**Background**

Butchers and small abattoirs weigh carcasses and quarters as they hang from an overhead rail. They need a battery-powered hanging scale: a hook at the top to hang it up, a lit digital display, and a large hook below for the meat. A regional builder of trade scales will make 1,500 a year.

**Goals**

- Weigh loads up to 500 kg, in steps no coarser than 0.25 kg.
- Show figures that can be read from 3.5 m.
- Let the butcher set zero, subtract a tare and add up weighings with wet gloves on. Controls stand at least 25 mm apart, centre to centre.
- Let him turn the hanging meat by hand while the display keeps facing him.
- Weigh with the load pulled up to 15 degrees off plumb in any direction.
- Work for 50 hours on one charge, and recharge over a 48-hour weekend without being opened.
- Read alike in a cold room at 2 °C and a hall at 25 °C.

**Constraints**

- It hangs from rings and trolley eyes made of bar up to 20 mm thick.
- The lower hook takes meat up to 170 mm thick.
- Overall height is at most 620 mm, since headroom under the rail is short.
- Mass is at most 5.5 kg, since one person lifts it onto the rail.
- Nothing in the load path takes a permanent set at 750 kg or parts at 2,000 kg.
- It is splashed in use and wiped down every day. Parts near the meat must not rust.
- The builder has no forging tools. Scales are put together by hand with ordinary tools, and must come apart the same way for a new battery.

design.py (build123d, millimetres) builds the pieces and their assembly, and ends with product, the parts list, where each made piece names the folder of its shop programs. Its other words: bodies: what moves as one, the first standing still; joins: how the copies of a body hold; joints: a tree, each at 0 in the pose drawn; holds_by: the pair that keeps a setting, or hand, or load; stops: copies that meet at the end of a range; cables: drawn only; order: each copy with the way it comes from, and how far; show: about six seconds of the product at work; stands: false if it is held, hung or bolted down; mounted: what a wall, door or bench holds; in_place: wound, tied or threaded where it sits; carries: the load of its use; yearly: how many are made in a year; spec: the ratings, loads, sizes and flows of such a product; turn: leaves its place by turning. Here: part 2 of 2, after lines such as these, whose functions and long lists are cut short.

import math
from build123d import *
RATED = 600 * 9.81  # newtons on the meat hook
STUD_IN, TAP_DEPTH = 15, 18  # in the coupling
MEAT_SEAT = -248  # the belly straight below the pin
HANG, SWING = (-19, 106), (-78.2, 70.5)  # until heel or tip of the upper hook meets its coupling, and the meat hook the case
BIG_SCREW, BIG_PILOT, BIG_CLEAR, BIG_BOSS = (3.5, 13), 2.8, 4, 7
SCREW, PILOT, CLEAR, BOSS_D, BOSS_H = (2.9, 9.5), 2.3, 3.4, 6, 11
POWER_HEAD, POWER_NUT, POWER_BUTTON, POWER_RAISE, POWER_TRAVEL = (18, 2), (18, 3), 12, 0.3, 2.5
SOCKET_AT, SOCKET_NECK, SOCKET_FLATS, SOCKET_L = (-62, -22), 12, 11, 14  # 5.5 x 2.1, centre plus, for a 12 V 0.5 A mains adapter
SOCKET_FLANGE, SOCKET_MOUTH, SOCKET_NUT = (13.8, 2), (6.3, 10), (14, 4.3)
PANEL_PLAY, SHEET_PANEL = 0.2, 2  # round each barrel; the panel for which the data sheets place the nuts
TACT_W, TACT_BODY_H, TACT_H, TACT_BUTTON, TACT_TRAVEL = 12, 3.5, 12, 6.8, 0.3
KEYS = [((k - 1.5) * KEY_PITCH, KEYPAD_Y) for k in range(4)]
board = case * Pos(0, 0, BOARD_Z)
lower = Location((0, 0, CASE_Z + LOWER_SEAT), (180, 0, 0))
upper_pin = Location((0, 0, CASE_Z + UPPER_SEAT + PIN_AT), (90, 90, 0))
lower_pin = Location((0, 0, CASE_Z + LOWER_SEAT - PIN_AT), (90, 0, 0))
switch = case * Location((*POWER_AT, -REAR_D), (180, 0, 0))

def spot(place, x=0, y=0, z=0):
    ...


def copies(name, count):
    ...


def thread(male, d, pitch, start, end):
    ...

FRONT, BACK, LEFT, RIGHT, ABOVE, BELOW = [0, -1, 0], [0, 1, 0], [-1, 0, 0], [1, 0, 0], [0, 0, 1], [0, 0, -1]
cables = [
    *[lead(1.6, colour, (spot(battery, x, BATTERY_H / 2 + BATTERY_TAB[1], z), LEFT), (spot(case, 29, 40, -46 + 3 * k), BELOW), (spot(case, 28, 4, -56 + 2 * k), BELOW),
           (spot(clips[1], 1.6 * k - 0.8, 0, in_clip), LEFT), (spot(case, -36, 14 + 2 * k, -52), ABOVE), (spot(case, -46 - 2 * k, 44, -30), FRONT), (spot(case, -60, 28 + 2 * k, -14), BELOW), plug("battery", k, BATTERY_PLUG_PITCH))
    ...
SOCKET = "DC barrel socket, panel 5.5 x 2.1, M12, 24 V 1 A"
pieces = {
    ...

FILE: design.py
    "Socket nut": {"bought": SOCKET, "material": "brass", "finish": "nickel", "grams": 2, "threads": [thread(False, SOCKET_NECK, 1, [0, 0, -SHEET_PANEL], [0, 0, -SHEET_PANEL - SOCKET_NUT[1]])]},
    "Socket cap": {"bought": "sealing cap with ring and tether for an M12 barrel socket", "material": "rubber EPDM", "finish": "black rubber", "grams": 0.7},
    "Vent": {"bought": "self-adhesive vent patch 14 mm, ePTFE membrane on a polyester backing", "material": "PET", "finish": "white plastic", "grams": 0.05},

    "Cable clip": {"bought": "nylon P-clip 4 mm, 10 wide, M4, black", "material": "pa6", "finish": "black plastic", "grams": 0.5, "flexible": True},
    "Washer": {"bought": "nylon sealing washer 3.5 x 7 x 0.8", "material": "pa6", "finish": "white plastic", "grams": 0.03},
    **{name: {"bought": "TAPPING {}x{}".format(*SCREW)} for name in ("Strap screw", "Board screw")},
    **{name: {"bought": "TAPPING {}x{}".format(*BIG_SCREW)} for name in ("Bracket screw", "Clip screw", "Case screw")},
}
counts = {"Cross pin": 2, "Circlip": 4, "Lock nut": 2, "Cell cover": 2, "Strain gauge": 4, "Span resistor": 2, "Digit module": 2, "LED segments": 2, "Status lamp": 4,
          "Key switch": 4, "Cable clip": 2, "Washer": 6, "Clip screw": 2, "Bracket screw": 4, "Strap screw": 2, "Board screw": 6, "Case screw": 4}
moving = ("Upper hook", "Meat hook", "Power button", "Key button")
swivel = ["Lower coupling-1", "Swivel bush-1", "Cross pin-2", "Circlip-3", "Circlip-4"]


def pinning(k, hook, outward, one_side, other_side):
    """The steps that hang a hook in its fork."""
    return [{"put": [f"Circlip-{2 * k - 1}"], "from": other_side, "travel": 10}, {"put": [hook], "from": outward, "travel": 40},
            {"put": [f"Cross pin-{k}"], "from": one_side, "travel": 40}, {"put": [f"Circlip-{2 * k}"], "from": one_side, "travel": 10}]


product = {
    "name": "Butcher's hanging scale, 600 kg x 0.2 kg",
    "yearly": 1500,
    "pieces": pieces,
    "bodies": {
        "upper hook": ["Upper hook-1"],
        "scale": [copy for name in pieces if name not in moving for copy in copies(name, counts.get(name, 1)) if copy not in swivel],
        "swivel": swivel,
        "meat hook": ["Meat hook-1"],
        "power button": ["Power button-1"],
        **{f"button {k}": [f"Key button-{k}"] for k in range(1, 5)},
    },
    "joins": [
        *[[copy, "Upper coupling-1" if k < 2 else "Lower coupling-1", "snap"] for k, copy in enumerate(copies("Circlip", 4))],
        ["Swivel bush-1", "Lower coupling-1", "press"],
        *[["Stud-1", other, "glue"] for other in ("Upper coupling-1", "Bracket nut-1", "Cell body-1")],
        ["Swivel screw-1", "Cell body-1", "glue"], ["Collar-1", "Upper coupling-1", "glue"],
        *[[copy, "Cell body-1", "glue"] for copy in (*copies("Strain gauge", 4), *copies("Span resistor", 2), "Drift resistor-1", "Bridge terminal-1")],
        *[[copy, "Cell body-1", "glue"] for copy in copies("Cell cover", 2)],  # on soft silicone, which fills the pockets and takes no load; it is not drawn
        *[[copy, "Front shell-1", "glue"] for copy in ("Window-1", "Overlay-1", "Keypad-1")],
        *[[copy, "Rear shell-1", "glue"] for copy in ("Battery pad-1", "Vent-1")],
        *[[copy, "Board-1", "solder"] for copy in copies("Digit module", 2) + copies("Key switch", 4) + copies("Status lamp", 4)],
        *[[f"LED segments-{k}", f"Digit module-{k}", "glue"] for k in (1, 2)],  # cast in by the display's maker
    ],
    "joints": [
        {"name": "hang", "type": "hinge", "on": "upper hook", "moves": "scale", "at": spot(upper_pin), "axis": RIGHT, "range": HANG, "holds_by": "load"},
        {"name": "turn", "type": "hinge", "on": "scale", "moves": "swivel", "at": spot(lower, 0, 0, STUD_IN), "axis": ABOVE},
        {"name": "swing", "type": "hinge", "on": "swivel", "moves": "meat hook", "at": spot(lower_pin), "axis": BACK, "range": SWING, "holds_by": "load"},
        {"name": "power", "type": "slide", "on": "scale", "moves": "power button", "at": spot(switch, 0, 0, POWER_HEAD[1]), "axis": FRONT, "range": [0, POWER_TRAVEL]},
        *[{"name": name, "type": "slide", "on": "scale", "moves": f"button {k + 1}", "at": spot(board, *KEYS[k], TACT_H), "axis": BACK, "range": [0, TACT_TRAVEL]}
          for k, name in enumerate(("menu", "tare", "total", "zero"))],
    ],
    "stops": [*[{"joint": "hang", "at": end, "between": ["Upper hook-1", "Upper coupling-1"]} for end in HANG],
              *[{"joint": "swing", "at": end, "between": ["Meat hook-1", "Rear shell-1"]} for end in SWING]],
    "cables": cables,
    "order": [
        {"put": ["Rear shell-1"]},
        {"put": ["Power switch-1", "Power button-1"], "from": BACK, "travel": 40},
        {"group": "socket", "steps": [{"put": ["Charging socket-1", "Socket contacts-1"]}, {"put": ["Socket cap-1"], "in_place": "opened"}]},  # ring over the neck, then plug into the mouth
        {"put": ["@socket"], "from": BACK, "travel": 30},
        {"put": ["Power nut-1", "Socket nut-1", "Vent-1", *copies("Cable clip", 2)], "from": FRONT, "travel": 90},
        {"put": ["Washer-5", "Washer-6"], "from": FRONT, "travel": 80},
        # The battery leads lie in their clip by now; the other clip is closed once the cell is in
        {"put": copies("Clip screw", 2), "from": FRONT, "travel": 80},
        # The bracket is set to the collar, within the play of its holes, before its screws are tightened
        {"put": ["Bracket-1"], "from": FRONT, "travel": 80},
        {"put": copies("Bracket screw", 4), "from": FRONT, "travel": 80},
        {"group": "collar", "steps": [{"put": ["Collar-1"]}, {"put": ["O-ring-1"], "from": BELOW, "travel": 10}]},
        {"put": ["@collar"], "from": ABOVE, "travel": 20},
        {"group": "cell", "steps": [
            {"put": ["Cell body-1"]},
            {"put": ["Strain gauge-1", "Strain gauge-2", "Bridge terminal-1", *copies("Span resistor", 2)], "from": FRONT, "travel": 20},
            {"put": ["Strain gauge-3", "Strain gauge-4", "Drift resistor-1"], "from": BACK, "travel": 20},
            {"put": ["Cable gland-1"], "from": LEFT, "travel": 15},
            {"put": ["Cell cover-1"], "from": FRONT, "travel": 10},
            {"put": ["Cell cover-2"], "from": BACK, "travel": 10}]},
        {"group": "upper", "steps": [{"put": ["Upper coupling-1"]}, {"put": ["Stud-1"], "from": BELOW, "travel": 25}]},
        {"group": "lower", "steps": [{"put": ["Lower coupling-1"]}, {"put": ["Swivel bush-1"], "from": BELOW, "travel": 50}]},
        # A flat bar in the fork turns the stud, and a hexagon key the swivel screw, until each is flush in the cell's slot; the nuts are tightened last
        {"put": ["@upper"], "from": ABOVE, "travel": 60},
        {"put": ["Bracket nut-1"], "path": [[0, 0, -40], [0, -60, 0]]},
        {"put": ["Lock nut-1"], "path": [[0, 0, -25], [0, -60, 0]]},
        {"put": ["@cell"], "path": [[0, 0, -15], [0, -60, 0]]},
        {"put": ["Lock nut-2"], "from": FRONT, "travel": 60},
        {"put": ["@lower"], "from": BELOW, "travel": 20},
        {"put": ["Swivel screw-1"], "from": BELOW, "travel": 100},
        {"put": ["Battery pad-1"], "from": FRONT, "travel": 80},
        {"put": ["Battery-1"], "from": FRONT, "travel": 80},
        {"put": ["Battery strap-1"], "from": FRONT, "travel": 80},
        {"put": copies("Strap screw", 2), "from": FRONT, "travel": 80},
        {"put": ["Gasket-1"], "from": FRONT, "travel": 15},
        {"group": "board", "steps": [
            {"put": ["Board-1"]},
            *[{"put": [f"Digit module-{k}", f"LED segments-{k}"], "from": FRONT, "travel": 15} for k in (1, 2)],
            *[{"put": [f"Key switch-{k}", f"Key button-{k}"], "from": FRONT, "travel": 15} for k in range(1, 5)],
            {"put": copies("Status lamp", 4), "from": FRONT, "travel": 15}]},
        {"group": "front", "steps": [
            {"put": ["Front shell-1"]},
            {"put": ["Window-1"], "from": FRONT, "travel": 10},
            {"put": ["Overlay-1", "Keypad-1"], "from": FRONT, "travel": 10},
            {"put": ["@board"], "from": BACK, "travel": 30},
            {"put": copies("Board screw", 6), "from": BACK, "travel": 25}]},
        {"put": ["@front"], "from": FRONT, "travel": 40},
        {"put": copies("Washer", 4), "from": BACK, "travel": 80},
        {"put": copies("Case screw", 4), "from": BACK, "travel": 95},
        *pinning(1, "Upper hook-1", ABOVE, RIGHT, LEFT),
        *pinning(2, "Meat hook-1", BELOW, FRONT, BACK),
    ],
    "show": [
        {"move": {"power": POWER_TRAVEL}, "seconds": 0.5}, {"light": True, "seconds": 0.7},
        {"move": {"zero": TACT_TRAVEL}, "seconds": 0.3}, {"move": {"zero": 0}, "seconds": 0.3},
        {"move": {"turn": 70, "swing": -20, "hang": -6}, "seconds": 1.2}, {"move": {"turn": -30, "swing": 20, "hang": 4}, "seconds": 1.4},
        {"move": {"turn": 0, "swing": 4, "hang": -2}, "seconds": 0.9}, {"move": {"swing": 10, "hang": 0}, "seconds": 0.7},
    ],
    "carries": [{"on": ["Meat hook-1"], "newtons": RATED}],
    "stands": False,
    "mounted": ["Upper hook-1"],
    "spec": {"size": [293, 104, 584], "grams": 4800, "volts": 6, "watts": 0.4, "run_hours": 60,
             "loads": [{"on": "Meat hook-1", "newtons": RATED, "way": BELOW, "at": spot(lower_pin, 0, MEAT_SEAT)}]},
}
